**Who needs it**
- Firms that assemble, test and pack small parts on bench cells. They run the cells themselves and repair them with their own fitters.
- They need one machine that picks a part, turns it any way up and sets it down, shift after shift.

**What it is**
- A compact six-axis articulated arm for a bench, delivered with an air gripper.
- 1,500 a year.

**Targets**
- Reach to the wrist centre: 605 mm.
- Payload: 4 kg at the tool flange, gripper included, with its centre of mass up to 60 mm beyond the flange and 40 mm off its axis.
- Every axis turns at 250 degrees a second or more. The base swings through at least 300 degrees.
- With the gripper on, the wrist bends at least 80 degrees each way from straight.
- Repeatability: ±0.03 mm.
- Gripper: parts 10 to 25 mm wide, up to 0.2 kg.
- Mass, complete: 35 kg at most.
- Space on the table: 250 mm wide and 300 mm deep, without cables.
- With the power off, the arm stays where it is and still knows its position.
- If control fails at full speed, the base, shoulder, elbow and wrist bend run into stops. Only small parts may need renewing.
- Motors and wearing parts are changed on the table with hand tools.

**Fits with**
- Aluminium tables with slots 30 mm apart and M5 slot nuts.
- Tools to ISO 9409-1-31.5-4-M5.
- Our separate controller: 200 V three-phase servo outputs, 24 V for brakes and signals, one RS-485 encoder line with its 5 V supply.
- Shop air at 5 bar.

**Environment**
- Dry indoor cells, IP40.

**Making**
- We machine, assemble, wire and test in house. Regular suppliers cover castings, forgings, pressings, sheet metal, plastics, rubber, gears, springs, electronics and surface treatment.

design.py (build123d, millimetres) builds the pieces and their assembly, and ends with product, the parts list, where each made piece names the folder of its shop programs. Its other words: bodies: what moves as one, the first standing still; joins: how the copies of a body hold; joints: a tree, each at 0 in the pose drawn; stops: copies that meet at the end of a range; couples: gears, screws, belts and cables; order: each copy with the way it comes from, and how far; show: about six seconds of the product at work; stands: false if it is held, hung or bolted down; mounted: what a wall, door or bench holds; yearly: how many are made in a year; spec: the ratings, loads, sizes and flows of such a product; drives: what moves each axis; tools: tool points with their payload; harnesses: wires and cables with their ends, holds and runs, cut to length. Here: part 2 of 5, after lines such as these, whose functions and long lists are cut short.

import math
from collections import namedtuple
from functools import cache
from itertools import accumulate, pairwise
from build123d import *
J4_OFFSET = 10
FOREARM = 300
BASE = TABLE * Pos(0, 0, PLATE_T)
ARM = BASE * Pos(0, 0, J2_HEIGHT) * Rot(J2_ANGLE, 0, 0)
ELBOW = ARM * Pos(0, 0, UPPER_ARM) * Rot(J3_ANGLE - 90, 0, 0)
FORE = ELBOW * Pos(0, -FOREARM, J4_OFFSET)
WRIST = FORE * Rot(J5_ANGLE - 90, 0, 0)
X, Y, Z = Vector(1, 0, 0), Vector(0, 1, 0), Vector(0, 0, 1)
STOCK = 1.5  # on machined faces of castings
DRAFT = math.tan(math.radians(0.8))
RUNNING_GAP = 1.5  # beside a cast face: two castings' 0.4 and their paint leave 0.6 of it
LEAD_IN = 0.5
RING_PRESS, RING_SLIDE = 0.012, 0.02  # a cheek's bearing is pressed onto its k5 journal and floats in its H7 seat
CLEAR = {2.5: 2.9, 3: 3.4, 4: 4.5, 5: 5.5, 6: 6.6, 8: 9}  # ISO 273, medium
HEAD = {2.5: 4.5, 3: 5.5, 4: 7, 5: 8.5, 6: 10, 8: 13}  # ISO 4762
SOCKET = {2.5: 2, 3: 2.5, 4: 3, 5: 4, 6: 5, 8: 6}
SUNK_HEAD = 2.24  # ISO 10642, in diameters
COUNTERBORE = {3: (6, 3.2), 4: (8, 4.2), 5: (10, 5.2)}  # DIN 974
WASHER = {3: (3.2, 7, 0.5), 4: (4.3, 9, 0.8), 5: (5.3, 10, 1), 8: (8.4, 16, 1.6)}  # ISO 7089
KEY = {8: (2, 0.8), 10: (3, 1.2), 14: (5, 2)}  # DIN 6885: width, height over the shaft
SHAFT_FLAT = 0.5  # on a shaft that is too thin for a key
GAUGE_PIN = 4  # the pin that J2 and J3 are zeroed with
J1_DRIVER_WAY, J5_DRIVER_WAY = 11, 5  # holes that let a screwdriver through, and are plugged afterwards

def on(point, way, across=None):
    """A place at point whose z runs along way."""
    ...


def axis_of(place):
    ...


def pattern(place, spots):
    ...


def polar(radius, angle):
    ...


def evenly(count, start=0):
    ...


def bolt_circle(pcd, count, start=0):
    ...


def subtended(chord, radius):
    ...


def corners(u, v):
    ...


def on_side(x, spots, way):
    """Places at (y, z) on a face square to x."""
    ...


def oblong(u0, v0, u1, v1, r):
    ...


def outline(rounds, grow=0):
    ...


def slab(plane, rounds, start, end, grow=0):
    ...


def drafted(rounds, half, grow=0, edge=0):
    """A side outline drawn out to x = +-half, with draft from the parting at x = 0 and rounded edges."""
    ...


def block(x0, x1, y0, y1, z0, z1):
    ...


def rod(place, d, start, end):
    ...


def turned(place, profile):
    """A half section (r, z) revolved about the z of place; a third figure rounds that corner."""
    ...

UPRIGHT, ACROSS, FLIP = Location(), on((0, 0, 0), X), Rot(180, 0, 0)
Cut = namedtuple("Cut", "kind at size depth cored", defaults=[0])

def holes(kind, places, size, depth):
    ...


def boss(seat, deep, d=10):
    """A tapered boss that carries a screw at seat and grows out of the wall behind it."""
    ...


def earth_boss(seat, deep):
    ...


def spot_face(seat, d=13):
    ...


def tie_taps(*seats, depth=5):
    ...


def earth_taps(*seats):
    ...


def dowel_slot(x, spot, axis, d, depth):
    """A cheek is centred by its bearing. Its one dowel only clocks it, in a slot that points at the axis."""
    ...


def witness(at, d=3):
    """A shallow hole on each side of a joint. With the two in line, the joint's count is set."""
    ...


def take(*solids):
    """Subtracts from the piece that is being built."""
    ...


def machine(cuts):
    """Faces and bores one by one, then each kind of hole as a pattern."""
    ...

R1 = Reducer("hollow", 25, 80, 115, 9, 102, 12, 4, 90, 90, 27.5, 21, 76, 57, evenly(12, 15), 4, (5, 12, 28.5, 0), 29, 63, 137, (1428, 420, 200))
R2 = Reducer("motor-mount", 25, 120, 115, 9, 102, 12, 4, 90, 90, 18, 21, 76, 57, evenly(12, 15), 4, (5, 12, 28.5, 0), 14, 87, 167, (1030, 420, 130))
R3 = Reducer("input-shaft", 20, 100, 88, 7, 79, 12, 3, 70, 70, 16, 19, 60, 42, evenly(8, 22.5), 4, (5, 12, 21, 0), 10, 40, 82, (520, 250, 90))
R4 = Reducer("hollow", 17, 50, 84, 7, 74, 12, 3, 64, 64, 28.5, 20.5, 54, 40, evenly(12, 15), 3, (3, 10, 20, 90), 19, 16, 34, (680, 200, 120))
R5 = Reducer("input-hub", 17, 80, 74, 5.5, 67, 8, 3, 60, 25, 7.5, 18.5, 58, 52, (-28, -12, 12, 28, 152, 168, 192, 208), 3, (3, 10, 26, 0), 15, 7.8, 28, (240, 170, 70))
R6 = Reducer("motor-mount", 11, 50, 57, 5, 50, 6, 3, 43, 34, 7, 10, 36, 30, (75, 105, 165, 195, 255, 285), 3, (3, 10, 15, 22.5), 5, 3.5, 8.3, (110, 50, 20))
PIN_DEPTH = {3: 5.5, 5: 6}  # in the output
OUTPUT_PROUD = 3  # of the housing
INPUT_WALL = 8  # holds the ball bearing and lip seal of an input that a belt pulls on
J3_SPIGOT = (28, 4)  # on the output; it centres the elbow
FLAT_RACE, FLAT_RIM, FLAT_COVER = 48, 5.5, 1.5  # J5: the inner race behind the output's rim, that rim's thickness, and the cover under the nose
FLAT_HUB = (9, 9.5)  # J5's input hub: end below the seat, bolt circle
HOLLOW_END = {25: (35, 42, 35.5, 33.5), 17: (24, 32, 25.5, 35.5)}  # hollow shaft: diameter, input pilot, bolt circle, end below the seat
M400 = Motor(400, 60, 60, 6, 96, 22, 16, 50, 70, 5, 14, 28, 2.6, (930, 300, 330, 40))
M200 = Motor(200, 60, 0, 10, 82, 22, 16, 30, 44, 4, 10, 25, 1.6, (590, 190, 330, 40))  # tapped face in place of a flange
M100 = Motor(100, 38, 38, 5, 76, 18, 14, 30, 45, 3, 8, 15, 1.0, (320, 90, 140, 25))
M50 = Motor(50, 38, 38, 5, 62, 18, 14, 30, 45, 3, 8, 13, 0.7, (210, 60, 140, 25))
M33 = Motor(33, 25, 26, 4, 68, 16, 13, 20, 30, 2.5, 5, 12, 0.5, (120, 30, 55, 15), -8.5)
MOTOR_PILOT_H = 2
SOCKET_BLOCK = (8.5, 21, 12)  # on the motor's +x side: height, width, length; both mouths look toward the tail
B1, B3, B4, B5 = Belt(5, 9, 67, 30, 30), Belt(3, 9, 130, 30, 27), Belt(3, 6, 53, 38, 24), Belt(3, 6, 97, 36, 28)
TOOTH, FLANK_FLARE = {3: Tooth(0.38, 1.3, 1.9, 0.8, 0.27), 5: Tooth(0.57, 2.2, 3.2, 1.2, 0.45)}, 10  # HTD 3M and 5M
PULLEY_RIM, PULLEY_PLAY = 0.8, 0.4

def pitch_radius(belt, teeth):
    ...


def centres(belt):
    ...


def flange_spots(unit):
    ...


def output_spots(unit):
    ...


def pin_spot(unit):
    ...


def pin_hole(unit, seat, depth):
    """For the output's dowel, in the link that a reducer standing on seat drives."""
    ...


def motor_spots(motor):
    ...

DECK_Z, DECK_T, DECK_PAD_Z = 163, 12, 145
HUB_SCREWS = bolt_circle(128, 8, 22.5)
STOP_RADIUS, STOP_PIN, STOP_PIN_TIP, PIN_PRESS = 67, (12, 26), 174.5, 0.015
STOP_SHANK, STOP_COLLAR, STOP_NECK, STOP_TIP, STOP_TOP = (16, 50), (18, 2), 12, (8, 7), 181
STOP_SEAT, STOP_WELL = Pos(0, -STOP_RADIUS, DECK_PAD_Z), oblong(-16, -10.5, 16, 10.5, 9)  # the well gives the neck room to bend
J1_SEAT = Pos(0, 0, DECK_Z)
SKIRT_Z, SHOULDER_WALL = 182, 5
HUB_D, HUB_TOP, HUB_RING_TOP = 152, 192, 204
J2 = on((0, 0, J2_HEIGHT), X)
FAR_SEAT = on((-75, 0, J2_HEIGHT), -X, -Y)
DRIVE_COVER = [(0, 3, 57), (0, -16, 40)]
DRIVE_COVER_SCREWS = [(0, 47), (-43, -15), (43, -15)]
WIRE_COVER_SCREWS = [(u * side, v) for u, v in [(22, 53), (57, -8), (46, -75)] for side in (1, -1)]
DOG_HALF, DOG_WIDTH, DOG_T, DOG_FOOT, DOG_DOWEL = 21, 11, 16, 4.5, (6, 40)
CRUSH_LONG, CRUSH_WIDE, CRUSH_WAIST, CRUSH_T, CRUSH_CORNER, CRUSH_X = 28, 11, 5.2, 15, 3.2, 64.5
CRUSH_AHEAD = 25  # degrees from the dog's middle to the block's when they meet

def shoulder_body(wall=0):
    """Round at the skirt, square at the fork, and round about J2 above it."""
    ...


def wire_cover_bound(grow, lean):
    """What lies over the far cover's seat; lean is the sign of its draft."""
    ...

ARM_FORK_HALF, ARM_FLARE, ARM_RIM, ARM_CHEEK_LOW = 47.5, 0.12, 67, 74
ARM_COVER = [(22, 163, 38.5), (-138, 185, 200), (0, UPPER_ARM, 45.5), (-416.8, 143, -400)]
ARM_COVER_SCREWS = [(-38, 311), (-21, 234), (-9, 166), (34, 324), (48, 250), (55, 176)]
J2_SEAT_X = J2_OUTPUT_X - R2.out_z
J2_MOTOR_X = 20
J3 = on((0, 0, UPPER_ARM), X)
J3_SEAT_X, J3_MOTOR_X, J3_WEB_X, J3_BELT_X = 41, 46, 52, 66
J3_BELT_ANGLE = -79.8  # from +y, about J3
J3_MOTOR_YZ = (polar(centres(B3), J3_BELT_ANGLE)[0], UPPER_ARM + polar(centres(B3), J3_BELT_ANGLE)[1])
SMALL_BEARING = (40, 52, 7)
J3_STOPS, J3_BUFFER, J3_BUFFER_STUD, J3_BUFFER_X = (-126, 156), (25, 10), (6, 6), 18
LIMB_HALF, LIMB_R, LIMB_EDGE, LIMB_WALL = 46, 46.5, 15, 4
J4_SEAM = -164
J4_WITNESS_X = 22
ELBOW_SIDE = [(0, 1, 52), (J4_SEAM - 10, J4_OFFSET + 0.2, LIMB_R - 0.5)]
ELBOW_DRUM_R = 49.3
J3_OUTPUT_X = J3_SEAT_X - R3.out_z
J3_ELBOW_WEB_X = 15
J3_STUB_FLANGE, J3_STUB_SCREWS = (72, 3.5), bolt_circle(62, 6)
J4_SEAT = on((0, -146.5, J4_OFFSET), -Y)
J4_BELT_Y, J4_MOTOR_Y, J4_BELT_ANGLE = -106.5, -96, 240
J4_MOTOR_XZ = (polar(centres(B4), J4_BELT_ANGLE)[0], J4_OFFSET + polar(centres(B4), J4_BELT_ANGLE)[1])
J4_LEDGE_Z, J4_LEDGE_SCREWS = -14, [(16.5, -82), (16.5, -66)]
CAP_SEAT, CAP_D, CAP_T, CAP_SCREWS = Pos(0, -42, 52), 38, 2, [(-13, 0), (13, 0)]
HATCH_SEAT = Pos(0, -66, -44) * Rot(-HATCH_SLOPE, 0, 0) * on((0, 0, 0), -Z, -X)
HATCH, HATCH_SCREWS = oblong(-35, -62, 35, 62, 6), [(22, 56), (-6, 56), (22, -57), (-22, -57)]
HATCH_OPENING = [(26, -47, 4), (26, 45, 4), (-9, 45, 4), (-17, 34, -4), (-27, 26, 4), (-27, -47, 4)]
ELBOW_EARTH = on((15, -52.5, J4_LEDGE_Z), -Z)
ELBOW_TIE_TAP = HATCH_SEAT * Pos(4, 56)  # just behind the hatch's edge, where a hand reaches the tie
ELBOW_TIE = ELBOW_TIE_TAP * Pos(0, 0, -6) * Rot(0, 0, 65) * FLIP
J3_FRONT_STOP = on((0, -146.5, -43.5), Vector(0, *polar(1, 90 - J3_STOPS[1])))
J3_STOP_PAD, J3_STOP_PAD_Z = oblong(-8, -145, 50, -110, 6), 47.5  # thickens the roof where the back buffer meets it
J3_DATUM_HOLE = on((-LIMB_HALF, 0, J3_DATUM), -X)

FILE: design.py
ELBOW_CUTS = [
    *[Cut("face", on((side * LIMB_HALF, -60, 0), X * side), oblong(-115, -60, 115, 60, 10), STOCK + 0.5) for side in (1, -1)],
    Cut("bore", ACROSS * Pos(0, 0, LIMB_HALF + 1), R3.od + 2 * RUNNING_GAP, 17, 68),
    Cut("bore", ACROSS * Pos(0, 0, 31), R3.body + 3, 29 - J3_OUTPUT_X, 22),
    Cut("bore", ACROSS * Pos(0, 0, J3_OUTPUT_X + 2), R3.out_d + 1, 2, 22),
    *holes("drill", pattern(ACROSS * Pos(0, 0, J3_OUTPUT_X), output_spots(R3)), CLEAR[4], 9),
    pin_hole(R3, on((J3_SEAT_X, 0, 0), -X), 9.5),
    Cut("seat", on((-LIMB_HALF, 0, 0), -X), *J3_STUB_FLANGE, 50),
    Cut("bore", on((J3_ELBOW_WEB_X - 2, 0, 0), -X), 51.6, 2, 22),
    Cut("seat", on((J3_ELBOW_WEB_X, 0, 0), -X), J3_SPIGOT[0], J3_OUTPUT_X - J3_ELBOW_WEB_X + 1, 22),  # bored in one clamping with the stub's seat
    Cut("ream", J3_DATUM_HOLE, GAUGE_PIN, 5),
    *holes("tap", pattern(on((J3_STUB_FLANGE[1] - LIMB_HALF, 0, 0), -X), J3_STUB_SCREWS), 3, 7),
    Cut("face", on((0, J4_SEAM, J4_OFFSET), -Y), oblong(-54, -54, 54, 54, 10), STOCK + 0.5),
    Cut("bore", on((0, J4_SEAM, J4_OFFSET), -Y), R4.od + 0.6, J4_SEAT.position.Y - J4_SEAM, 58),
    Cut("seat", J4_SEAT, R4.spigot, 11, 58),
    Cut("bore", CAP_SEAT * Pos(0, 0, 3), CAP_D + 0.4, 3),
    Cut("bore", CAP_SEAT, 18, 9),
    *holes("tap", pattern(CAP_SEAT, CAP_SCREWS), 3, 9),
    Cut("face", HATCH_SEAT, oblong(-46, -72, 46, 63, 10), 4),
    *holes("tap", [*pattern(HATCH_SEAT, HATCH_SCREWS), ELBOW_TIE_TAP], 3, 8),
    Cut("face", on((0, 0, J4_LEDGE_Z), -Z, -X), oblong(-30.5, -95, -4, -54, 5.5), STOCK + 0.5),
    spot_face(ELBOW_EARTH),
]
ELBOW_JIG_CUTS = [*holes("tap", pattern(J4_SEAT, flange_spots(R4)), R4.screw, 11), *holes("tap", [on((x, y, J4_LEDGE_Z), -Z) for x, y in J4_LEDGE_SCREWS], 4, 9.5),
                  *earth_taps(ELBOW_EARTH), Cut("tap", J3_FRONT_STOP, J3_BUFFER_STUD[0], 16), witness(on((J4_WITNESS_X, J4_SEAM + 4, -37), -Z))]  # J4's witness


@cache
def elbow_skin():
    side = LIMB_HALF + STOCK
    with BuildPart() as skin:
        add(drafted(ELBOW_SIDE, LIMB_HALF, edge=LIMB_EDGE))
        add(drafted(ELBOW_SIDE, side, 0.5 - LIMB_EDGE))  # stock on the flat sides
        split(bisect_by=Plane.XZ.offset(STOCK - J4_SEAM), keep=Keep.BOTTOM)
        add(turned(ACROSS, [(0, -side), (ELBOW_DRUM_R, -side), (ELBOW_DRUM_R + 0.7, 0), (ELBOW_DRUM_R, side), (0, side)]))
        add(boss(J3_FRONT_STOP * Rot(0, 0, 90), 14, J3_BUFFER[0] + 1))
    return skin.part


@cache
def elbow_core():
    with BuildPart() as core:
        add(drafted(ELBOW_SIDE, LIMB_HALF - LIMB_WALL, -LIMB_WALL, LIMB_EDGE - LIMB_WALL))
        split(bisect_by=Plane(J4_SEAT).offset(-10), keep=Keep.BOTTOM)
        take(turned(ACROSS, [(0, J3_ELBOW_WEB_X - STOCK), (34, J3_ELBOW_WEB_X - STOCK), (42, 25), (51, 27), (51, 50), (0, 50)]))  # cup round the J3 reducer
        take(rod(ACROSS, 78, -50, -37.5), rod(J3_DATUM_HOLE, 10, -9, 0), rod(CAP_SEAT, CAP_D + 4, -6.5, 5))
        take(slab(Plane.XY, oblong(9, -90, 50, -47, 4), J4_LEDGE_Z - STOCK, J4_LEDGE_Z + 8))
        take([rod(at, 10, -6, 0) for at in pattern(HATCH_SEAT, HATCH_SCREWS)], slab(Plane.XY, J3_STOP_PAD, J3_STOP_PAD_Z, 60))
        take(boss(ELBOW_TIE, 6, 12))
        add(turned(ACROSS, [(0, -70), (26, -70), (26, -30), (12, -30), (12, 25.5), (35, 25.5), (35, 31.5), (43.5, 31.5), (43.5, 70), (0, 70)]))
        add(turned(J4_SEAT, [(0, -15), (30.5, -15), (30.5, STOCK), (41, STOCK), (41, 45), (0, 45)]))
        add(slab(Plane(HATCH_SEAT), HATCH_OPENING, -7, 25))
        add(rod(CAP_SEAT, 15, -8, 12))
    return core.part


def make_elbow_housing():
    with BuildPart() as elbow:
        add(elbow_skin())
        take(elbow_core())
        machine(ELBOW_CUTS + ELBOW_JIG_CUTS)
    return elbow.part


# ---------------------------------------------------------------- forearm and its bolted cheek
FORE_END, FORE_ROOT, FORE_RIM = 135, 63, 37.5
FORE_NEAR, FORE_FAR = 19.9, -26  # the cheeks' inner faces
FORE_WALL_X = 24  # inside of the wall that carries the J5 motor
FORE_SIDE = [(0, 0, LIMB_R), (FORE_END + 10, 0, LIMB_R)]
FORE_COVER_SCREWS = [(-40.5, 0), (20, 38), (20, -38), (129, 35), (129, -35)]
NOSE = [(30, -48.2), (33, -53.5), (33, -58)]  # the wrist's round end: radius, height
# Behind the cheeks' round bosses the fork opens upward and downward, so that the wrist's nose swings through.
# height, far wall, near wall, root, radius of the near corner
FORK_ROWS = [(0, -22, 21, 61.5, 4), (10, -22, 21, 61.8, 4), (20, -25.5, 22, 62.6, 6), (30, -32, 28.5, 64, 14), (40, -34.3, 33.7, 66, 24), (50, -34.5, 34.6, 68.8, 30)]
FORK_CORNER = 3
J4_OUTPUT_Y = FOREARM + J4_SEAT.position.Y - R4.out_z
J4_WALL_Y = 127.5
J1_SLEEVE, J4_SLEEVE = (27, 24, 69, 7.5), (18, 15.5, 79, 5)  # cable sleeves: outside, bore, length, spigot
SLEEVE_LIP, SLEEVE_COLLAR = 6.5, 1.5  # the collar lies shut in between a reducer's output and its link
J4_SLEEVE_Y = J4_OUTPUT_Y - SLEEVE_COLLAR
J4_RING = (47, 31, 3)  # the clamp ring on the milled pad under the output's screws
J5_OUTPUT_X, J5_MOTOR_X, J5_BELT_X, J5_BELT_ANGLE = 13.5, 30, 38.8, -10.5
J5_SEAT_X = J5_OUTPUT_X + R5.out_z
J5_WEB_X = J5_SEAT_X - R5.flange
J5_MOTOR_YZ = polar(centres(B5), J5_BELT_ANGLE)
J5_CLOCK = J5_BELT_ANGLE + 180 / R5.count  # one of the reducer's screws lies midway between the belt's strands
J5_PLATE_SCREWS = [(82, 10), (108, 10), (120, -8)]
J5_BEARING_X = -27
FORE_CHEEK_SCREWS = [(72, 38), (72, -38), (119.5, 38), (119.5, -38)]
FORE_DOWEL = (68.5, 30)
TOOL_SOCKET, TOOL_SOCKET_SCREWS = Pos(4, 86, 45.8), corners(9, 9)
AIR_PORTS, VALVE_SCREWS, VALVE_TOP = [(-7, 106), (-7, 119)], [(6, 108), (6, 120)], 41
ROOT_TIE = on((-3, FORE_ROOT, 8), -Y)
FORE_TIE, NOSE_TIE = ROOT_TIE * Pos(0, 0, -LIMB_WALL) * Rot(0, 0, 45) * FLIP, on((-30.5, 42, 8), -X, -Y)
FORE_EARTH = on((21, 77.5, 22), -X)
# J5's stops: two buffers on the fork's root meet the flat sides of the wrist's neck
J5_STOP, J5_STOP_ARM, J5_BUFFER, J5_BUFFER_STUD, J5_BUFFER_X, WRIST_NECK = 121, 41, (15, 6), (4, 6), 10, 39
J5_STOP_SEATS = [Rot(side * J5_STOP, 0, 0) * on((J5_BUFFER_X, -J5_STOP_ARM, -side * (WRIST_NECK + J5_BUFFER[1])), Z * side) for side in (-1, 1)]
FOREARM_CUTS = [
    Cut("face", on((FORE_FAR, 0, 0), -X), oblong(52, -56, 146, 56, 10), STOCK + 0.5),
    *holes("tap", on_side(FORE_FAR, FORE_CHEEK_SCREWS, -X), 3, 8),
    Cut("ream", on((FORE_FAR, *FORE_DOWEL), -X), 3, 5),
    spot_face(FORE_EARTH),
    Cut("bore", ACROSS * Pos(0, 0, FORE_RIM + 1), R5.od + 1, FORE_RIM + 1 - J5_WEB_X, 54),
    Cut("seat", ACROSS * Pos(0, 0, J5_WEB_X), R5.body, 8.5, 54),
    *holes("tap", pattern(ACROSS * Pos(0, 0, J5_WEB_X) * Rot(0, 0, J5_CLOCK), flange_spots(R5)), R5.screw, 8.5),
    Cut("face", ACROSS * Pos(0, 0, J5_MOTOR_X), [(112, -34, 5.5), (121.5, -14, 5.5), (121.5, 12, 5.5), (78, 12, 5.5), (78, -34, 5.5)], STOCK + 0.5),
    *holes("tap", on_side(J5_MOTOR_X, J5_PLATE_SCREWS, X), 3, 7.5),
    *holes("tap", on_side(FORE_RIM, FORE_COVER_SCREWS, X), 3, 5.5),
    Cut("face", on((0, FORE_END, 0), Y), oblong(-36, -56, 46, 56, 10), STOCK + 0.5),
    Cut("seat", on((0, FORE_END, 0), Y), R4.out_d, FORE_END - J4_OUTPUT_Y),
    Cut("bore", on((0, J4_OUTPUT_Y, 0), Y), J4_SLEEVE[0] + 2 * SLEEVE_LIP + 1, SLEEVE_COLLAR),
    Cut("seat", on((0, J4_SLEEVE_Y, 0), Y), J4_SLEEVE[0], 6),
    *holes("drill", pattern(on((0, J4_OUTPUT_Y, 0), Y), output_spots(R4)), CLEAR[3], 7),
    Cut("flank", on((FORE_WALL_X - 0.3, J4_WALL_Y, 0), -X, -Z), J4_RING[0] + 3, FORE_WALL_X - FORE_FAR),
    pin_hole(R4, on((0, J4_OUTPUT_Y + R4.out_z, 0), -Y), 6.5),
    Cut("face", TOOL_SOCKET, oblong(-18, -15, 15, 41, 5.5), 2),
    Cut("bore", TOOL_SOCKET, 15, 8),
    *holes("tap", pattern(TOOL_SOCKET, TOOL_SOCKET_SCREWS), 3, 6.5),
    *holes("bore", pattern(Pos(0, 0, TOOL_SOCKET.position.Z), AIR_PORTS), 10, 6),
    *holes("sink", pattern(Pos(0, 0, TOOL_SOCKET.position.Z), VALVE_SCREWS), 3, 6),
]
FOREARM_JIG_CUTS = [*tie_taps(ROOT_TIE * Pos(0, 0, STOCK), depth=7), *earth_taps(FORE_EARTH), *holes("tap", J5_STOP_SEATS, J5_BUFFER_STUD[0], 8),
                    witness(on((J4_WITNESS_X, FORE_END - 4, 0.3 - LIMB_R), -Z))]  # J4's witness
FOREARM_CHEEK_CUTS = [
    Cut("face", on((FORE_FAR, 0, 0), X), oblong(-56, -56, 146, 56, 10), STOCK + 0.5),
    Cut("seat", ACROSS * Pos(0, 0, FORE_FAR), SMALL_BEARING[1] + RING_SLIDE, 8.4, 46),
    Cut("face", on((FORE_FAR - 1.5, 0, 0), X), oblong(J4_OUTPUT_Y - 0.5, -16, 150, 16, 5.5), 2),  # clears the J4 output
    dowel_slot(FORE_FAR, FORE_DOWEL, (0, 0), 3, 5.5),
    *holes("drill", on_side(FORE_FAR, FORE_CHEEK_SCREWS, X), CLEAR[3], 7),
    *holes("bore", on_side(-FORE_RIM, FORE_CHEEK_SCREWS, -X), 6, FORE_RIM + FORE_FAR - 6),
    *holes("tap", on_side(-FORE_RIM, FORE_COVER_SCREWS, -X), 3, 5.5),
]
FOREARM_CHEEK_JIG_CUTS = [*tie_taps(NOSE_TIE, depth=6), witness(on((-31, 0.3 - LIMB_R, 0), -Y))]


@cache
def forearm_body(wall=0):
    return drafted(FORE_SIDE, LIMB_HALF - wall, -wall, LIMB_EDGE - wall)


@cache
def forearm_gap(side, wall=0):
    """The room beside the near (1) or the far (-1) cheek and its boss."""
    rows = [(-z, *row) for z, *row in FORK_ROWS[:0:-1]] + FORK_ROWS
    (small, _), (wide, low), _ = NOSE
    face, rim, foot = FORE_NEAR + wall if side > 0 else -60, LIMB_R - 0.1 - wall, -low - 0.6
    with BuildPart() as gap:
        for z, far, near, root, r in rows:
            far = -LIMB_HALF if side > 0 else far
            add(Plane.XY.offset(z) * outline([(near - 4, -66, 4), (near - r, root - r, r), (far + FORK_CORNER, root - FORK_CORNER, FORK_CORNER), (far + 4, -66, 4)], wall))
        loft()
        take(turned(on((0, 0, 0), X * side, -Y), [(0, face), (rim, face), (rim, small + 0.8 + wall), (foot, wide + 2 + wall), (foot, 60), (0, 60)]))
        if side > 0 and not wall:  # a boss and a flat for each buffer
            take([rod(seat, J5_BUFFER[0] + 1, -9, 0) for seat in J5_STOP_SEATS])
            add([rod(seat, J5_BUFFER[0] + 1, 0, 4) for seat in J5_STOP_SEATS])
    return gap.part


def forearm_pocket(floor, side):
    """The room under a forearm cover."""
    with BuildPart() as pocket:
        add(slab(Plane.YZ, [(0, 0, 40.5), (J4_WALL_Y - 4, -36.5, 4), (J4_WALL_Y - 4, 36.5, 4)], floor, side * 60))
        with BuildPart(mode=Mode.SUBTRACT):
            add(forearm_gap(side, LIMB_WALL))
            add(block(-FORE_RIM, FORE_RIM, -50, FORE_END, -LIMB_R, LIMB_R), mode=Mode.INTERSECT)
        take([rod(at, 9, -20, 0) for at in on_side(side * FORE_RIM, FORE_COVER_SCREWS, X * side)])
    return pocket.part


@cache
def forearm_skin():
    with BuildPart() as skin:
        add(forearm_body())
        add(block(FORE_FAR - STOCK, FORE_RIM, -60, FORE_END + STOCK, -60, 60), mode=Mode.INTERSECT)
    return skin.part


@cache
def forearm_core():
    with BuildPart() as core:
        add(forearm_pocket(J5_WEB_X + STOCK, 1))
        take(block(0, J5_MOTOR_X + STOCK, FORE_ROOT, 140, -50, 50))
        front, rear = FORE_ROOT + LIMB_WALL + 12, J4_WALL_Y - 4
        add(slab(Plane.YZ, [(front, -30, 12), (rear, -38, 4), (rear, VALVE_TOP - 4, 4), (front, VALVE_TOP - 12, 12)], -55, FORE_WALL_X))
        add(slab(Plane.YZ, [(109, -32, 7.5), (109, -3.5, 7.5), (74.6, -3.5, 7.5), (74.6, -32, 7.5)], 20, 35))  # the J5 motor goes in here
        take([rod(at, 9, -STOCK, 13) for at in on_side(FORE_FAR, FORE_CHEEK_SCREWS + [FORE_DOWEL], X)])
        take(earth_boss(FORE_EARTH, 5))
        take(rod(on((0, J4_WALL_Y, 0), -Y), J4_RING[0] + 0.2, 0, STOCK))
        add(rod(ACROSS, R5.body - 2 * STOCK, FORE_NEAR, 30))
    return core.part


def make_forearm():
    with BuildPart() as forearm:
        add(forearm_skin())
        take(forearm_gap(1), forearm_core())
        machine(FOREARM_CUTS + FOREARM_JIG_CUTS)
    return forearm.part


def forearm_end(x0, x1):
    """All between x0 and x1 in front of the J4 seam, with draft toward x1."""
    with BuildPart() as part:
        loft([Plane.YZ.offset(x) * outline(oblong(-60, -60, FORE_END - DRAFT * abs(x - x0), 60, 2)) for x in (x0, x1)], ruled=True)
    return part.part


@cache
def forearm_cheek_skin():
    with BuildPart() as skin:
        add(forearm_body())
        add(forearm_end(FORE_FAR + STOCK, -FORE_RIM), mode=Mode.INTERSECT)
    return skin.part


@cache
def forearm_cheek_core():
    with BuildPart() as core:
        add(forearm_pocket(FORE_FAR - LIMB_WALL, -1))
        add(slab(Plane.YZ, oblong(FORE_ROOT + LIMB_WALL, -39.5, J4_WALL_Y - 1, 39.5, 12), -35, 0))
        take([rod(at, 10, -STOCK, FORE_RIM + FORE_FAR) for at in on_side(FORE_FAR, FORE_CHEEK_SCREWS + [FORE_DOWEL], -X)])
        take(rod(ACROSS, 60, -36, 0), boss(NOSE_TIE, 6))  # bearing boss
        add(rod(ACROSS, 48, -40, 0))
    return core.part


def make_forearm_cheek():
    with BuildPart() as cheek:
        add(forearm_cheek_skin())
        take(forearm_gap(-1), forearm_cheek_core())
        machine(FOREARM_CHEEK_CUTS + FOREARM_CHEEK_JIG_CUTS)
    return cheek.part


# ---------------------------------------------------------------- wrist
WRIST_NEAR, WRIST_FAR, WRIST_R = FORE_NEAR - RUNNING_GAP, FORE_FAR + RUNNING_GAP, 46.5
WRIST_ROOM = (-20.5, 14)  # between its two discs
WRIST_SIDE = [(0, 0, WRIST_R), (-WRIST_NECK - 10, -29, -10), (2 - WRIST_NECK, -46.8, 2), (WRIST_NECK - 2, -46.8, 2), (WRIST_NECK + 10, -29, -10)]
# The J5 output is screwed to a pad on each side of the J6 motor, 6 thick, milled, and under a steel clamp plate
J5_PAD_X, J5_PAD = 7.5, [(27, -17, 5), (30.5, 0, 5), (27, 17, 5), (22, 19, 3), (22, -19, 3)]
J5_STUB_SEAT = 36
WRIST_COVER_WALL, WRIST_COVER_SCREW = 2.5, (-3, -42)
J6_SEAT, J6_MOTOR_Z = on((0, 0, -53.5), -Z), -42
WRIST_EARTH = Pos(-13, -31.5, -36.6)
WRIST_CUTS = [
    Cut("bore", ACROSS * Pos(0, 0, WRIST_NEAR + 2), 2 * WRIST_R - 1, 2, 36),
    Cut("seat", ACROSS * Pos(0, 0, WRIST_NEAR), R5.out_d, WRIST_NEAR - J5_OUTPUT_X, 36),
    Cut("seat", ACROSS * Pos(0, 0, WRIST_ROOM[0]), J5_STUB_SEAT, 7, 32),  # bored in one clamping with the output's seat
    *holes("drill", pattern(ACROSS * Pos(0, 0, J5_OUTPUT_X), output_spots(R5)), CLEAR[3], 8.5),
    pin_hole(R5, on((J5_SEAT_X, 0, 0), -X), 8),
    Cut("bore", on((WRIST_FAR - 2, 0, 0), -X), 46, 2, 32),
    *[Cut("flank", on((J5_PAD_X, y, -23), Z, Y), 22, 46) for y in (-28, 28)],
    Cut("bore", on((0, 0, NOSE[2][1] - 2), -Z), 72, 2, 52),
    Cut("bore", on((0, 0, NOSE[2][1]), -Z), R6.od + 1, J6_SEAT.position.Z - NOSE[2][1], 28),
    Cut("seat", J6_SEAT, R6.spigot, R6.depth + 0.3, 16),
    Cut("seat", J6_SEAT * Pos(0, 0, -R6.depth - 0.3), M33.pilot, 6.5, 16),
    *holes("tap", pattern(J6_SEAT, flange_spots(R6)), R6.screw, 8),
    Cut("face", Pos(0, 0, J6_MOTOR_Z), oblong(-19, -18.5, 13.5, 18.5, 9.5), STOCK + 0.5),
    spot_face(WRIST_EARTH, 11),
]
WRIST_JIG_CUTS = [*holes("tap", pattern(J6_SEAT * Pos(0, 0, -R6.depth - 0.3), motor_spots(M33)), M33.screw, 7),
                  *holes("drill", pattern(on((WRIST_FAR, 0, 0), -X), output_spots(R5)), J5_DRIVER_WAY, 5),  # ways for the driver
                  *earth_taps(WRIST_EARTH), witness(on((-22.7, WRIST_R - 0.2, 0), Y), 2),  # it meets the cheek's with J5 at -90 degrees
                  *[Cut("tap", on((WRIST_COVER_SCREW[0], side * (WRIST_NECK - WRIST_COVER_WALL), WRIST_COVER_SCREW[1]), Y * side), 3, 5.5) for side in (1, -1)]]


@cache
def wrist_skin():
    (small, top), (wide, low), (_, end) = NOSE
    with BuildPart() as skin:
        add(drafted(WRIST_SIDE, -WRIST_FAR))
        split(bisect_by=Plane.YZ.offset(WRIST_NEAR), keep=Keep.BOTTOM)
        sides = skin.faces().sort_by(Axis.X)
        fillet(sides[0].edges() + sides[-1].edges(), 1.2)
        add(turned(Rot(0, 0, 90), [(0, top + 0.9), (small, top), (wide, low), (wide, end - STOCK), (0, end - STOCK)]))
        for face, r in ((on((WRIST_NEAR, 0, 0), X), WRIST_R - 1.8), (on((WRIST_FAR, 0, 0), -X), 22)):  # stock
            add(turned(face, [(0, 0), (r, 0), (r - 0.2, STOCK), (0, STOCK)]))
    return skin.part


@cache
def wrist_core():
    ledge, floor = WRIST_NECK - WRIST_COVER_WALL, J6_MOTOR_Z + STOCK
    half = [(24, floor), (27, -37), (ledge, -37), (ledge, -50), (65, -50), (65, 70)]
    with BuildPart() as core:
        with BuildSketch(Plane.YZ.offset(WRIST_ROOM[0])):
            Polygon(*half, *[(-y, z) for y, z in half[::-1]], align=None)
        extrude(amount=WRIST_ROOM[1] - WRIST_ROOM[0])
        take(boss(WRIST_EARTH * Pos(0, 0, STOCK), 3, 9))
        take([slab(Plane(ACROSS * Rot(0, 0, turn)), J5_PAD, J5_PAD_X - STOCK, WRIST_NEAR) for turn in (0, 180)])
        add([rod(ACROSS, J5_STUB_SEAT - 2 * STOCK, -60, -15), rod(ACROSS, J5_STUB_SEAT + 1.5, 0, 50)])
        add(turned(UPRIGHT, [(0, -35), (8.5, -35), (8.5, -48), (15.5, -48), (15.5, -55), (27.5, -55), (27.5, -85), (0, -85)]))
    return core.part


def make_wrist_housing():
    with BuildPart() as wrist:
        add(wrist_skin())
        take(wrist_core())
        machine(WRIST_CUTS + WRIST_JIG_CUTS)
    return wrist.part


WRIST_BAND = [(0, 0, WRIST_R), (-WRIST_NECK - 10, -29, -10), (5 - WRIST_NECK, -70, 5), (WRIST_NECK - 5, -70, 5), (WRIST_NECK + 10, -29, -10)]
WRIST_BAND_X, WRIST_BAND_END = (WRIST_ROOM[0] + 0.2, WRIST_ROOM[1] - 0.2), -48
WRIST_COVER_CUTS = [Cut("drill", on((WRIST_COVER_SCREW[0], side * WRIST_NECK, WRIST_COVER_SCREW[1]), Y * side), CLEAR[3], 4) for side in (1, -1)]


def wrist_cover_forms():
    """The band's outside, and the room that it arches over."""
    with BuildPart() as outside:
        loft([Plane.YZ.offset(x) * outline(WRIST_BAND, -DRAFT * abs(x)) for x in (WRIST_BAND_X[0], 0, WRIST_BAND_X[1])], ruled=True)
        add(drafted(oblong(-60, WRIST_BAND_END, 60, 60, 3), 30), mode=Mode.INTERSECT)
    with BuildPart() as room:
        loft([Plane.YZ.offset(x) * outline(WRIST_BAND, DRAFT * abs(x) - WRIST_COVER_WALL) for x in (-30, 0, 30)], ruled=True)
    return outside.part, room.part


def make_wrist_cover():
    outside, room = wrist_cover_forms()
    with BuildPart() as cover:
        add(outside)
        take(room)
        machine(WRIST_COVER_CUTS)
    return cover.part


# ---------------------------------------------------------------- cream covers: the rim lies on z = 0
COVER_WALL, COVER_FLOOR, COVER_RECESS = 2, 2, 6.8
SHOULDER_DOME, ARM_DOME = (5.5, 8), (8, 12)  # height, edge radius
ARM_NEAR_SEAT, ARM_FAR_SEAT = on((ARM_RIM, 0, 0), X), on((-ARM_RIM, 0, 0), -X, -Y)
FORE_SEATS = [on((FORE_RIM, 0, 0), X), on((-FORE_RIM, 0, 0), -X)]

SPRUE_D, DRIVE_SPRUE, WIRE_SPRUE, ARM_SPRUE = 2.8, (0, 0), (0, 42), (12, 236)  # the arm's stands between the runs of the J3 belt
Cover = namedtuple("Cover", "outside room recesses")


def dome(rounds, height, edge, wall=0):
    """A flat crown whose rounded edge comes down on the outline at z = 0."""
    spread = edge - math.sqrt(edge ** 2 - (edge - height) ** 2)
    with BuildPart() as crown:
        add(slab(Plane.XY, rounds, -edge, height - wall, spread - wall))
        fillet(crown.faces().sort_by(Axis.Z)[-1].edges(), edge - wall)
        split(bisect_by=Plane.XY)
    return crown.part


def sprue_stub(spot, end=-1):
    """The sprue stands inside a cover, and is nipped off level with the rim."""
    return turned(Pos(*spot), [(0, end), *[(SPRUE_D / 2 + DRAFT * z, z) for z in (end, 12)], (0, 12)])


def cover_forms(outside, hollow, screws, sprue=None):
    """Outside, the room inside with its screw bosses, and the screws' recesses."""
    places, r = pattern(UPRIGHT, screws), COVER_RECESS / 2
    with BuildPart() as room:
        add(hollow)
        take([turned(at, [(0, -1), (r + 1.7, -1), (r + 2.3, 12), (0, 12)]) for at in places])
        if sprue:
            take(sprue_stub(sprue))
    hole = CLEAR[3] / 2
    return Cover(outside, room.part, [turned(at, [(0, 0), (hole, 0), (hole, COVER_FLOOR), (r, COVER_FLOOR), (r + 0.5, 12), (0, 12)]) for at in places])


def domed_cover(rounds, shape, screws, sprue):
    return cover_forms(dome(rounds, *shape), dome(rounds, *shape, COVER_WALL), screws, sprue)


def shoulder_drive_cover_forms():
    return domed_cover(DRIVE_COVER, SHOULDER_DOME, DRIVE_COVER_SCREWS, DRIVE_SPRUE)


def shoulder_wire_cover_forms():
    forms = []
    for wall in (0, COVER_WALL):
        with BuildPart() as form:
            add(shoulder_body(wall))
            add(wire_cover_bound(-wall, -1), mode=Mode.INTERSECT)
        forms.append(Plane(FAR_SEAT).to_local_coords(form.part.solid()))
    return cover_forms(*forms, WIRE_COVER_SCREWS, WIRE_SPRUE)


def arm_belt_cover_forms():
    return domed_cover(ARM_COVER, ARM_DOME, ARM_COVER_SCREWS, ARM_SPRUE)


def arm_wire_cover_forms():
    outside, room, recesses = arm_belt_cover_forms()
    return Cover(outside.mirror(Plane.YZ), room.mirror(Plane.YZ), [recess.mirror(Plane.YZ) for recess in recesses])


def forearm_cover_forms():
    forms = []
    for wall in (0, COVER_WALL):
        with BuildPart() as form:
            add(forearm_body(wall))
            add(Pos(0, -wall) * forearm_end(FORE_RIM, LIMB_HALF + 1), mode=Mode.INTERSECT)
        forms.append(Plane(FORE_SEATS[0]).to_local_coords(form.part.solid()))
    outside, room, recesses = cover_forms(*forms, FORE_COVER_SCREWS)
    r, rear = COVER_RECESS / 2 - 0.1, pattern(Pos(0, 0, COVER_FLOOR), FORE_COVER_SCREWS[-2:])  # these recesses run out to the rear edge
    notch = Solid.make_loft([Wire.make_polygon([(u, side * (r + z / 20), z) for u, side in [(0, -1), (8, -1), (8, 1), (0, 1)]]) for z in (0, 10)], True)
    return Cover(outside, room, [*recesses, *[at * notch for at in rear]])


def moulded(forms):
    with BuildPart() as cover:
        add(forms.outside)
        take(forms.room, *forms.recesses)
    return cover.part


def make_shoulder_drive_cover():
    return moulded(shoulder_drive_cover_forms())


def make_shoulder_wire_cover():
    return moulded(shoulder_wire_cover_forms())


def make_arm_belt_cover():
    return moulded(arm_belt_cover_forms())


def make_arm_wire_cover():
    return moulded(arm_wire_cover_forms())


@cache
def make_forearm_cover():
    return moulded(forearm_cover_forms())


# ---------------------------------------------------------------- standard parts
CAP, BUTTON, SUNK, GRUB = "ISO4762", "ISO7380", "ISO10642", "ISO4026"


def prism(place, flats, sides, start, end):
    with BuildPart() as body:
        with BuildSketch(Plane(place).offset(start)):
            RegularPolygon(flats / 2, sides, major_radius=False, rotation=180 / sides)
        extrude(amount=end - start)
    return body.part


@cache
def make_screw(norm, d, length):
    r = d / 2
    rim, key = {CAP: ([(r, 0), (HEAD[d] / 2, 0), (HEAD[d] / 2, d)], SOCKET[d]),
                BUTTON: ([(r, 0), (1.9 * r, 0), (1.9 * r, 0.25 * r), (1.55 * r, 0.75 * r), (0.9 * r, 1.1 * r)], SOCKET[d] - 0.5),
                SUNK: ([(r, r - SUNK_HEAD * r), (SUNK_HEAD * r, 0)], SOCKET[d] - 0.5),
                GRUB: ([(r, 0)], r)}[norm]
    top = rim[-1][1]
    with BuildPart() as screw:
        add(turned(UPRIGHT, [(0, -length), (r, -length), *rim, (0, top)]))
        take(prism(UPRIGHT, key, 6, top - 0.45 * d, top))
    return screw.part


@cache
def make_washer(d):
    bore, outside, thickness = WASHER[d]
    with BuildPart() as washer:
        with BuildSketch():
            Circle(outside / 2)
            Circle(bore / 2, mode=Mode.SUBTRACT)
        extrude(amount=thickness)
    return washer.part


@cache
def make_dowel(d, length):
    with BuildPart() as dowel:
        add(rod(UPRIGHT, d, 0, length))
        chamfer(dowel.edges().filter_by(GeomType.CIRCLE), d / 10)
    return dowel.part


def bearing_split(size):
    bore, outside, _ = size
    return (2 * bore + outside) / 6


def ball_track(size, play=0):
    """The ring that the balls sweep; it keeps the inner ring in the outer."""
    ball = size[2] / 4
    return Solid.make_torus(bearing_split(size) + 0.55 * ball, ball + play, Plane.XY.offset(size[2] / 2))


@cache
def make_bearing_inner(size):
    with BuildPart() as ring:
        add(rod(UPRIGHT, 2 * bearing_split(size), 0, size[2]))
        Hole(size[0] / 2)
        take(ball_track(size, 0.02))
    return ring.part


@cache
def make_bearing_outer(size):
    """The outer ring with its balls and seals."""
    inner, outer, width = bearing_split(size) + 0.02, size[1] / 2, size[2]
    race = (inner + outer) / 2
    with BuildPart() as ring:
        add(turned(UPRIGHT, [(inner, 0.4), (race, 0.4), (race, 0), (outer, 0), (outer, width), (race, width), (race, width - 0.4), (inner, width - 0.4)]))
        add(ball_track(size))
    return ring.part


# ---------------------------------------------------------------- servo motors
FIT, WIDE_FIT = 0.04, 0.15  # a pilot or running shaft is so much under its bore; a pilot over 100 across
POWER_MOUTH, ENCODER_MOUTH = (5, 8.7, 6.7, 6.2), (-5, 9, 4.4, 3.2)  # Nano-Fit 2x3 and JST GH 6: offset, width, height, depth


def case_end(motor):
    return motor.brake + motor.encoder - motor.length


def key_bar(shaft, start, end, play=0):
    width, proud = KEY[shaft]
    return block(shaft / 2 - 1, shaft / 2 + proud + 5 * play, -width / 2 - play, width / 2 + play, min(start, end), max(start, end))


def flat_bar(shaft, start, end, play=0):
    return block(shaft / 2 - SHAFT_FLAT + play, shaft, -shaft, shaft, start, end)


def rotor_steps(motor):
    """Diameter, from and to of the magnets, the brake disc and the code disc."""
    rear = case_end(motor)
    return [(0.5 * motor.frame, rear + 5, -motor.flange_t - 2), (0.65 * motor.frame, rear - 5, rear - 2), (0.55 * motor.frame, 5 - motor.length, 6 - motor.length)]


def rotor_room(motor):
    return [rod(UPRIGHT, motor.shaft + FIT, 4 - motor.length, MOTOR_PILOT_H), *[rod(UPRIGHT, d + 1, a - 0.1, b + 0.1) for d, a, b in rotor_steps(motor)]]


@cache
def make_motor_stator(motor):
    high, wide, long = SOCKET_BLOCK
    rear, places = case_end(motor), pattern(UPRIGHT, motor_spots(motor))
    sockets = Pos(motor.frame / 2, motor.sockets_aside, rear)
    with BuildPart() as stator:
        add(prism(UPRIGHT, motor.frame, 8, rear, 0))
        add(rod(UPRIGHT, motor.pilot - FIT, 0, MOTOR_PILOT_H))
        add(sockets * block(0, high, -wide / 2, wide / 2, 0, long))
        take([sockets * block((high - h) / 2, (high + h) / 2, y - w / 2, y + w / 2, 0, deep) for y, w, h, deep in (POWER_MOUTH, ENCODER_MOUTH)])
        if motor.flange:
            take([rod(at, HEAD[motor.screw] + 0.4, rear, 0) for at in places])
            with BuildSketch():
                RectangleRounded(motor.flange, motor.flange, motor.flange / 10)
            extrude(amount=-motor.flange_t)
        take([rod(at, CLEAR[motor.screw] if motor.flange else motor.screw, -motor.flange_t, 0) for at in places], *rotor_room(motor))
    return stator.part


@cache
def make_motor_brake(motor):
    with BuildPart() as brake:
        add(prism(UPRIGHT, motor.frame, 8, case_end(motor) - motor.brake, case_end(motor)))
        take(*rotor_room(motor))
    return brake.part


@cache
def make_motor_encoder(motor):
    with BuildPart() as encoder:
        add(rod(UPRIGHT, motor.frame - 3, -motor.length, motor.encoder - motor.length))
        chamfer(encoder.faces().sort_by(Axis.Z)[0].edges(), 1.5)
        take(*rotor_room(motor))
    return encoder.part


@cache
def make_motor_rotor(motor):
    with BuildPart() as rotor:
        add(rod(UPRIGHT, motor.shaft, 5 - motor.length, motor.shaft_l))
        chamfer(rotor.faces().sort_by(Axis.Z)[-1].edges(), 0.3)
        add([rod(UPRIGHT, *step) for step in rotor_steps(motor)])
        if motor.shaft in KEY:
            add(key_bar(motor.shaft, 5, motor.shaft_l - 1))
        else:
            take(flat_bar(motor.shaft, 4, motor.shaft_l))
        take(rod(UPRIGHT, motor.screw, motor.shaft_l - 2.2 * motor.screw, motor.shaft_l))
    return rotor.part


# ---------------------------------------------------------------- strain wave reducers
OUTPUT_THREAD = {3: 7, 4: 9.5}
INPUT_THREAD, SCREWED_PULLEY = 6, ("hollow", "input-hub")
SEAL_CAP, SEAL_CAP_PRESS = {14: (16, 4), 5: (10, 4)}, 0.3  # by the shaft: the cap that closes an output after its shaft screw is in


def output_back(unit):
    return unit.out_z - OUTPUT_THREAD[unit.out_screw] - 1


def spline_d(unit):
    return round(2.54 * unit.size)  # the size is the flexspline's pitch diameter in tenths of an inch


def cam_span(unit):
    low = (2 if unit.form == "motor-mount" else INPUT_WALL) - unit.depth
    return low, low + unit.size / 2.5


def input_neck(unit):
    return {"hollow": HOLLOW_END.get(unit.size, (0, 0))[1], "motor-mount": unit.bore + 10}.get(unit.form, unit.bore)


def input_spots(unit):
    return bolt_circle(HOLLOW_END[unit.size][2], 6) if unit.form == "hollow" else bolt_circle(FLAT_HUB[1], 3)


def input_face(unit):
    """The end of a hollow shaft or input hub, to which a pulley is screwed."""
    return Pos(0, 0, -(HOLLOW_END[unit.size][3] if unit.form == "hollow" else FLAT_HUB[0])) * FLIP


def output_thread(unit):
    return FLAT_RIM if unit.form == "input-hub" else OUTPUT_THREAD[unit.out_screw]


@cache
def make_reducer_housing(unit, *pins):
    """Circular spline and the outer ring of the crossed roller bearing."""
    flat = unit.form == "input-hub"
    nose, back, rear = unit.out_z - (FLAT_RIM + 0.5 if flat else OUTPUT_PROUD), output_back(unit) - 0.05, cam_span(unit)[0] - 0.1
    neck, cup, race = (input_neck(unit) + FIT) / 2, spline_d(unit) / 2 + 0.1, ((FLAT_RACE if flat else unit.out_d) + FIT) / 2
    spigot, body = (unit.spigot - FIT) / 2, (unit.body - FIT) / 2
    root = [(spigot, -FLAT_COVER), (body, -FLAT_COVER), (body, 0)] if flat else [(spigot, 0)]
    with BuildPart() as housing:
        add(turned(UPRIGHT, [(neck, -unit.depth), (spigot - LEAD_IN, -unit.depth), (spigot, LEAD_IN - unit.depth), *root, (unit.od / 2, 0), (unit.od / 2, unit.flange),
                             (body, unit.flange), (body, nose), (race, nose), (race, back), (cup, back), (cup, rear), (neck, rear)]))
        with Locations(*flange_spots(unit)):
            Hole(CLEAR[unit.screw] / 2)
        take(*[rod(at, DOG_DOWEL[0], 0, unit.flange) for at in pattern(UPRIGHT, pins)])
    return housing.part


@cache
def make_reducer_output(unit):
    """Flexspline and output flange."""
    bore = (HOLLOW_END[unit.size][0] + FIT if unit.form == "hollow" else unit.bore) / 2
    rim, cup, back, mouth = (unit.out_d - FIT) / 2, spline_d(unit) / 2, output_back(unit), cam_span(unit)[0]
    race, under = (FLAT_RACE - FIT) / 2, unit.out_z - FLAT_RIM
    step = [(race, back), (race, under), (rim, under)] if unit.form == "input-hub" else [(rim, back)]
    with BuildPart() as output:
        add(turned(UPRIGHT, [(bore, unit.out_z), (bore, back), (cup - 0.8, back), (cup - 0.8, mouth), (cup, mouth), (cup, back), *step, (rim, unit.out_z - 0.3), (rim - 0.3, unit.out_z)]))
        take([rod(at, unit.out_screw, unit.out_z - output_thread(unit), unit.out_z) for at in pattern(UPRIGHT, output_spots(unit))])
        take(rod(Pos(*pin_spot(unit), unit.out_z), unit.pin[0], -PIN_DEPTH[unit.pin[0]], 0))
        if unit.form == "input-hub":  # closed behind the input's second bearing
            add(rod(UPRIGHT, unit.bore + 2, unit.out_z - 2, unit.out_z))
        elif unit.form == "input-shaft":  # closed by its spigot
            add(rod(UPRIGHT, J3_SPIGOT[0] - RING_SLIDE / 2, unit.out_z - 2, unit.out_z + J3_SPIGOT[1]))
            chamfer(output.faces().sort_by(Axis.Z)[-1].edges(), LEAD_IN)
        elif unit.form == "motor-mount":
            d, deep = SEAL_CAP[unit.bore]
            take(rod(UPRIGHT, d, unit.out_z - deep, unit.out_z))
    return output.part


@cache
def make_wave_generator(unit, end=0):
    """The cam on its hollow shaft, input shaft, input hub or motor hub; end: where the input shaft or the motor's shaft ends."""
    low, high = cam_span(unit)
    with BuildPart() as cam:
        add(rod(UPRIGHT, spline_d(unit) - 1.8, low, high))
        if unit.form == "hollow":
            shaft, pilot, _, below = HOLLOW_END[unit.size]
            add([rod(UPRIGHT, pilot, -below, low), rod(UPRIGHT, shaft, high, unit.out_z - 1)])
            Hole(unit.bore / 2)
        elif unit.form == "input-hub":
            add(rod(UPRIGHT, unit.bore - RING_SLIDE, -FLAT_HUB[0], unit.out_z - 2.5))
        elif unit.form == "input-shaft":
            add([rod(UPRIGHT, unit.bore, end, low), rod(UPRIGHT, unit.bore - FIT, high, unit.out_z - 2.5), key_bar(unit.bore, end + 1, -unit.depth - 1)])
        else:
            add(rod(UPRIGHT, input_neck(unit), -unit.depth, end + unit.bore / 4))
            bore, drive = rod(UPRIGHT, unit.bore, -unit.depth, end), (unit.bore, -unit.depth, end, 0.01)
            take(bore + key_bar(*drive) if unit.bore in KEY else bore - flat_bar(*drive))
            Hole(0.1 * unit.bore + 1.3)
        if unit.form in SCREWED_PULLEY:
            take([rod(at, 3, -INPUT_THREAD, 0) for at in pattern(input_face(unit), input_spots(unit))])
    return cam.part


def make_seal_cap(unit):
    """A rubber-covered steel cup; its closed face is z = 0."""
    d, deep = SEAL_CAP[unit.bore]
    r = (d + SEAL_CAP_PRESS) / 2
    return lathe_piece([(d / 2 - 1.2, -deep), (r - LEAD_IN, -deep), (r, 1 - deep), (r, 0), (0, 0), (0, -1.2), (d / 2 - 1.2, -1.2)])


# ---------------------------------------------------------------- belts and pulleys
PULLEY_LIP, COLLAR = 1.3, (3, 1)  # a rim's height over the teeth; a hollow pulley's pilot depth and web
GRUB_SCREW = (3, 4)


def tip_radius(belt, teeth):
    return pitch_radius(belt, teeth) - TOOTH[belt.pitch].land


def groove_radius(belt, teeth):
    """To the centre of a groove's round floor."""
    tooth = TOOTH[belt.pitch]
    return tip_radius(belt, teeth) - tooth.depth + tooth.width / 2


def groove_flank(belt, teeth):
    """One side of the groove on +x: where its round floor ends, where the flared flank ends, and where the rounded tip runs into the rim."""
    tooth, rim = TOOTH[belt.pitch], tip_radius(belt, teeth)
    along, aside = Vector(polar(1, FLANK_FLARE)), Vector(polar(1, FLANK_FLARE + 90))
    foot = X * groove_radius(belt, teeth) + aside * tooth.width / 2
    beside = foot + aside * tooth.tip
    rise = math.sqrt((rim - tooth.tip) ** 2 - beside.dot(aside) ** 2) - beside.dot(along)
    return [(point.X, point.Y) for point in (foot, foot + along * rise, (beside + along * rise).normalized() * rim)]


def toothed(belt, teeth):
    tooth, (foot, knee, crest) = TOOTH[belt.pitch], groove_flank(belt, teeth)
    with BuildLine() as pitch:
        Line(foot, knee)
        RadiusArc(knee, crest, -tooth.tip)
        mirror(about=Plane.XZ)
        ThreePointArc((foot[0], -foot[1]), (tip_radius(belt, teeth) - tooth.depth, 0), foot)
        RadiusArc(crest, Vector(crest[0], -crest[1]).rotate(Axis.Z, 360 / teeth), -tip_radius(belt, teeth))
    return Face(Wire([edge.rotate(Axis.Z, angle) for angle in evenly(teeth) for edge in pitch.edges()]))


@cache
def make_pulley(belt, teeth, bore, rims=2):
    """z = 0 is the middle of the belt. One pulley of each pair has no outer rim, so that the belt slides on from the side."""
    half = belt.width / 2 + PULLEY_PLAY
    with BuildPart() as pulley:
        extrude(toothed(belt, teeth), half, both=True)
        add([rod(UPRIGHT, 2 * (tip_radius(belt, teeth) + PULLEY_LIP), side * half, side * (half + PULLEY_RIM)) for side in (-1, 1)[:rims]])
        Hole(bore / 2)
        take(key_bar(bore, -10, 10, 0.01), rod(ACROSS, GRUB_SCREW[0], -30, 0))
    return pulley.part


def hollow_pulley_profile(unit, belt):
    """z = 0 lies on the hollow shaft's end, and the teeth stand above it."""
    tip, pilot, (deep, web) = tip_radius(belt, belt.driven), (HOLLOW_END[unit.size][1] + FIT) / 2, COLLAR
    rim, top = math.ceil(tip + 1), web + belt.width + 1
    return [(pilot + 0.3, -deep), (rim, -deep), (rim, web), (tip, web), (tip, top), (unit.bore / 2, top), (unit.bore / 2, 0), (pilot, 0), (pilot, 0.3 - deep)]


def hollow_pulley_cuts(unit, belt):
    top = COLLAR[1] + belt.width + 1
    return holes("drill", pattern(Pos(0, 0, top), input_spots(unit)), CLEAR[3], top + 0.5)


def hollow_pulley(unit, belt):
    with BuildPart() as pulley:
        add(turned(UPRIGHT, hollow_pulley_profile(unit, belt)))
        split(bisect_by=Plane.XY.offset(COLLAR[1]), keep=Keep.BOTTOM)
        extrude(Pos(0, 0, COLLAR[1]) * toothed(belt, belt.driven), belt.width + 1, dir=Z)
        Hole(unit.bore / 2)
        machine(hollow_pulley_cuts(unit, belt))
    return pulley.part


def make_j1_input_pulley():
    return hollow_pulley(R1, B1)


def make_j4_input_pulley():
    return hollow_pulley(R4, B4)


# J5's pulley is a rimless cup over the reducer's nose. z = 0 lies on the input hub's end.
CUP_WEB, CUP_PILOT, CUP_SKIRT = 2, 1.2, 6.5
CUP_PULLEY_CUTS = [Cut("bore", on((0, 0, -CUP_SKIRT), -Z), R5.spigot + 1, CUP_SKIRT - CUP_PILOT), Cut("seat", on((0, 0, -CUP_PILOT), -Z), R5.bore, CUP_PILOT),
                   *holes("sink", pattern(Pos(0, 0, CUP_WEB), input_spots(R5)), 3, CUP_WEB + 0.5)]


def make_j5_input_pulley():
    with BuildPart() as pulley:
        extrude(Pos(0, 0, -CUP_SKIRT) * toothed(B5, B5.driven), CUP_SKIRT + CUP_WEB, dir=Z)
        machine(CUP_PULLEY_CUTS)
    return pulley.part


def belt_teeth(belt):
    """Centres of the teeth; the first lies behind the reducer's pulley."""
    span, big, small = centres(belt), pitch_radius(belt, belt.driven), pitch_radius(belt, belt.driver)
    lean, inset = math.asin((big - small) / span), big - groove_radius(belt, belt.driven)
    wrap, straight, spots = big * (math.pi / 2 + lean), span * math.cos(lean), []
    for k in range(belt.teeth):
        run = min(k, belt.teeth - k) * belt.pitch
        share = min(max((run - wrap) / straight, 0), 1)
        turn = min(run, wrap) / big + max(run - wrap - straight, 0) / small
        u, v = polar(big + share * (small - big) - inset, 180 - math.degrees(turn))
        spots.append((u + share * span, v if 2 * k < belt.teeth else -v))
    return spots


def make_belt(belt):
    tooth = TOOTH[belt.pitch]
    wheels = [(0, 0, tip_radius(belt, belt.driven)), (centres(belt), 0, tip_radius(belt, belt.driver))]
    with BuildPart() as band:
        with BuildSketch():
            add(outline(wheels, tooth.land + tooth.back))
            add(outline(wheels, 0.02), mode=Mode.SUBTRACT)
            with Locations(*belt_teeth(belt)):
                Circle(tooth.width / 2 - 0.1)
        extrude(amount=belt.width / 2, both=True)
    return band.part


# Where each drive's parts lie. A belt's place has its origin on the reducer's axis and x toward the motor.
Drive = namedtuple("Drive", "unit motor belt housing output cam stator rotor band driven driver")


def direct_drive(unit, motor, housing, output, stator):
    return Drive(unit, motor, None, housing, output, housing, stator, on(stator.position, axis_of(stator), Plane(housing).x_dir), None, None, None)


def belt_drive(unit, motor, belt, housing, output, stator, band):
    driven, driver = band * Rot(0, 0, 180), band * Pos(centres(belt), 0) * Rot(0, 0, belt.teeth % 2 * 180 / belt.driver)
    cam, rotor = [on(at.position, axis_of(at), Plane(wheel).x_dir) for at, wheel in ((housing, driven), (stator, driver))]
    return Drive(unit, motor, belt, housing, output, cam, stator, rotor, band, driven, driver)


def pulley_seat(drive):
    return drive.cam * input_face(drive.unit)


def input_end(drive):
    """In the reducer's frame: the far side of its pulley, or the end of its motor's shaft."""
    if drive.belt:
        return Plane(drive.housing).to_local_coords(drive.band.position).Z - drive.belt.width / 2 - PULLEY_PLAY - PULLEY_RIM
    return Plane(drive.housing).to_local_coords(drive.stator.position).Z + drive.motor.shaft_l


J1_BELT_Z, J1_MOTOR_Z, J1_MOTOR_Y = 123.5, 110, centres(B1)
J2_SEAT, J3_SEAT, J5_SEAT = on((J2_SEAT_X, 0, 0), X), on((J3_SEAT_X, 0, 0), -X), on((J5_SEAT_X, 0, 0), -X)
D1 = belt_drive(R1, M400, B1, BASE * J1_SEAT, BASE * J1_SEAT, BASE * on((0, J1_MOTOR_Y, J1_MOTOR_Z), Z, -Y), BASE * on((0, 0, J1_BELT_Z), Z, Y))
D2 = direct_drive(R2, M400, ARM * J2_SEAT, BASE * Pos(J2.position) * J2_SEAT, ARM * on((J2_MOTOR_X, 0, 0), X))
D3 = belt_drive(R3, M200, B3, ARM * Pos(J3.position) * J3_SEAT, ELBOW * J3_SEAT, ARM * on((J3_MOTOR_X, *J3_MOTOR_YZ), X, -Z), ARM * J3 * Pos(0, 0, J3_BELT_X) * Rot(0, 0, J3_BELT_ANGLE))
D4 = belt_drive(R4, M100, B4, ELBOW * J4_SEAT, ELBOW * J4_SEAT, ELBOW * on((J4_MOTOR_XZ[0], J4_MOTOR_Y, J4_MOTOR_XZ[1]), -Y, Z), ELBOW * on((0, J4_BELT_Y, J4_OFFSET), -Y) * Rot(0, 0, J4_BELT_ANGLE))
D5 = belt_drive(R5, M50, B5, FORE * Rot(J5_CLOCK, 0, 0) * J5_SEAT, WRIST * J5_SEAT, FORE * on((J5_MOTOR_X, *J5_MOTOR_YZ), X, -Y), FORE * ACROSS * Pos(0, 0, J5_BELT_X) * Rot(0, 0, J5_BELT_ANGLE))
D6 = direct_drive(R6, M33, WRIST * J6_SEAT, WRIST * J6_SEAT, WRIST * on((0, 0, J6_MOTOR_Z), -Z, Y))
DRIVES = {"J1": D1, "J2": D2, "J3": D3, "J4": D4, "J5": D5, "J6": D6}


# ---------------------------------------------------------------- turned pieces: half sections (r, z), from the lower face outward and up
def lathe_piece(profile, cuts=()):
    with BuildPart() as piece:
        with BuildSketch(Plane.XZ):
            Polygon(*profile, align=None)
        revolve(axis=Axis.Z)
        machine(cuts)
    return piece.part


J1_OUTPUT_Z = DECK_Z + R1.out_z
J1_SLEEVE_Z, J1_SLEEVE_RECESS = J1_OUTPUT_Z + SLEEVE_COLLAR, J1_SLEEVE[0] / 2 + SLEEVE_LIP + 0.5
O_RING, O_RING_GROOVE = (45, 1.5), (2.1, 1.2)
HUB_R = (HUB_D - WIDE_FIT) / 2
J1_HUB = [(R1.out_d / 2 + LEAD_IN, SKIRT_Z), (HUB_R, SKIRT_Z), (HUB_R, HUB_TOP - LEAD_IN), (HUB_R - LEAD_IN, HUB_TOP), (J1_SLEEVE[0] / 2 + LEAD_IN, HUB_TOP),
          (J1_SLEEVE[0] / 2, HUB_TOP - LEAD_IN), (J1_SLEEVE[0] / 2, J1_SLEEVE_Z), (J1_SLEEVE_RECESS, J1_SLEEVE_Z), (J1_SLEEVE_RECESS, J1_OUTPUT_Z),
          (R1.out_d / 2, J1_OUTPUT_Z), (R1.out_d / 2, SKIRT_Z + LEAD_IN)]
HUB_UNDERSIDE = on((0, 0, SKIRT_Z), -Z)
J1_HUB_CUTS = [*holes("drill", pattern(on((0, 0, J1_OUTPUT_Z), -Z), output_spots(R1)), CLEAR[4], 8.5), *holes("drill", pattern(HUB_UNDERSIDE, HUB_SCREWS), CLEAR[5], 10.5),
               *holes("bore", pattern(HUB_UNDERSIDE, HUB_SCREWS), *COUNTERBORE[5]),  # the heads lie sunk, so that only the pin meets the stop
               pin_hole(R1, J1_SEAT, 9), Cut("ream", on((0, STOP_RADIUS, SKIRT_Z), -Z), STOP_PIN[0], 11)]
J1_STOP = 180 - subtended((STOP_TIP[0] + STOP_PIN[0] + PIN_PRESS) / 2, STOP_RADIUS)
STOP_HEIGHT, STOP_SHANK_R, STOP_TIP_R = STOP_TOP - STOP_SEAT.position.Z, STOP_SHANK[0] / 2 + PIN_PRESS / 2, STOP_TIP[0] / 2
J1_STOP_BOLT = [(0, -STOP_SHANK[1]), (STOP_SHANK_R - LEAD_IN, -STOP_SHANK[1]), (STOP_SHANK_R, 1.5 - STOP_SHANK[1]), (STOP_SHANK_R, 0), (STOP_COLLAR[0] / 2, 0),
                (STOP_COLLAR[0] / 2, STOP_COLLAR[1] / 2), (STOP_NECK / 2 + 1, STOP_COLLAR[1]), (STOP_NECK / 2, 2 * STOP_COLLAR[1]), (STOP_NECK / 2, STOP_HEIGHT - 3 * STOP_TIP[1]),
                (STOP_TIP_R, STOP_HEIGHT - STOP_TIP[1]), (STOP_TIP_R, STOP_HEIGHT - LEAD_IN), (STOP_TIP_R - LEAD_IN, STOP_HEIGHT), (0, STOP_HEIGHT)]


def make_j1_stop_bolt():
    return lathe_piece(J1_STOP_BOLT)


# The dog lies on z = 0 and on +x of the J2 axis. A hardened dowel takes the blow (500 MPa in shear), and two of the reducer's screws hold its feet down
DOG_AT, DOG_PIN = ARM * on((J2_SEAT_X + R2.flange, 0, 0), X, -Z), (R2.pcd / 2, 0)
DOG_SCREWS = [polar(R2.pcd / 2, side * 180 / R2.count) for side in (1, -1)]
DOG_RIM = [(*polar(R2.pcd / 2, -DOG_HALF), DOG_WIDTH / 2), (0, 0, (R2.pcd + DOG_WIDTH) / 2 - 0.1), (*polar(R2.pcd / 2, DOG_HALF), DOG_WIDTH / 2), (0, 0, (DOG_WIDTH - R2.pcd) / 2 + 0.1)]
J2_STOP_DOG_CUTS = [*[Cut("face", Rot(0, 0, side * CRUSH_AHEAD) * Pos(R2.pcd / 2, 0, DOG_FOOT), oblong(-20, -CRUSH_LONG / 2, 16, CRUSH_LONG / 2, 6.5), DOG_T - DOG_FOOT) for side in (1, -1)],
                    *holes("sink", pattern(Pos(0, 0, DOG_FOOT), DOG_SCREWS), 4, DOG_FOOT + 0.5), Cut("ream", Pos(*DOG_PIN, DOG_T), DOG_DOWEL[0], DOG_T + 0.5)]


def make_j2_stop_dog():
    with BuildPart() as dog:
        extrude(outline(DOG_RIM), DOG_T, dir=Z)
        machine(J2_STOP_DOG_CUTS)
    return dog.part
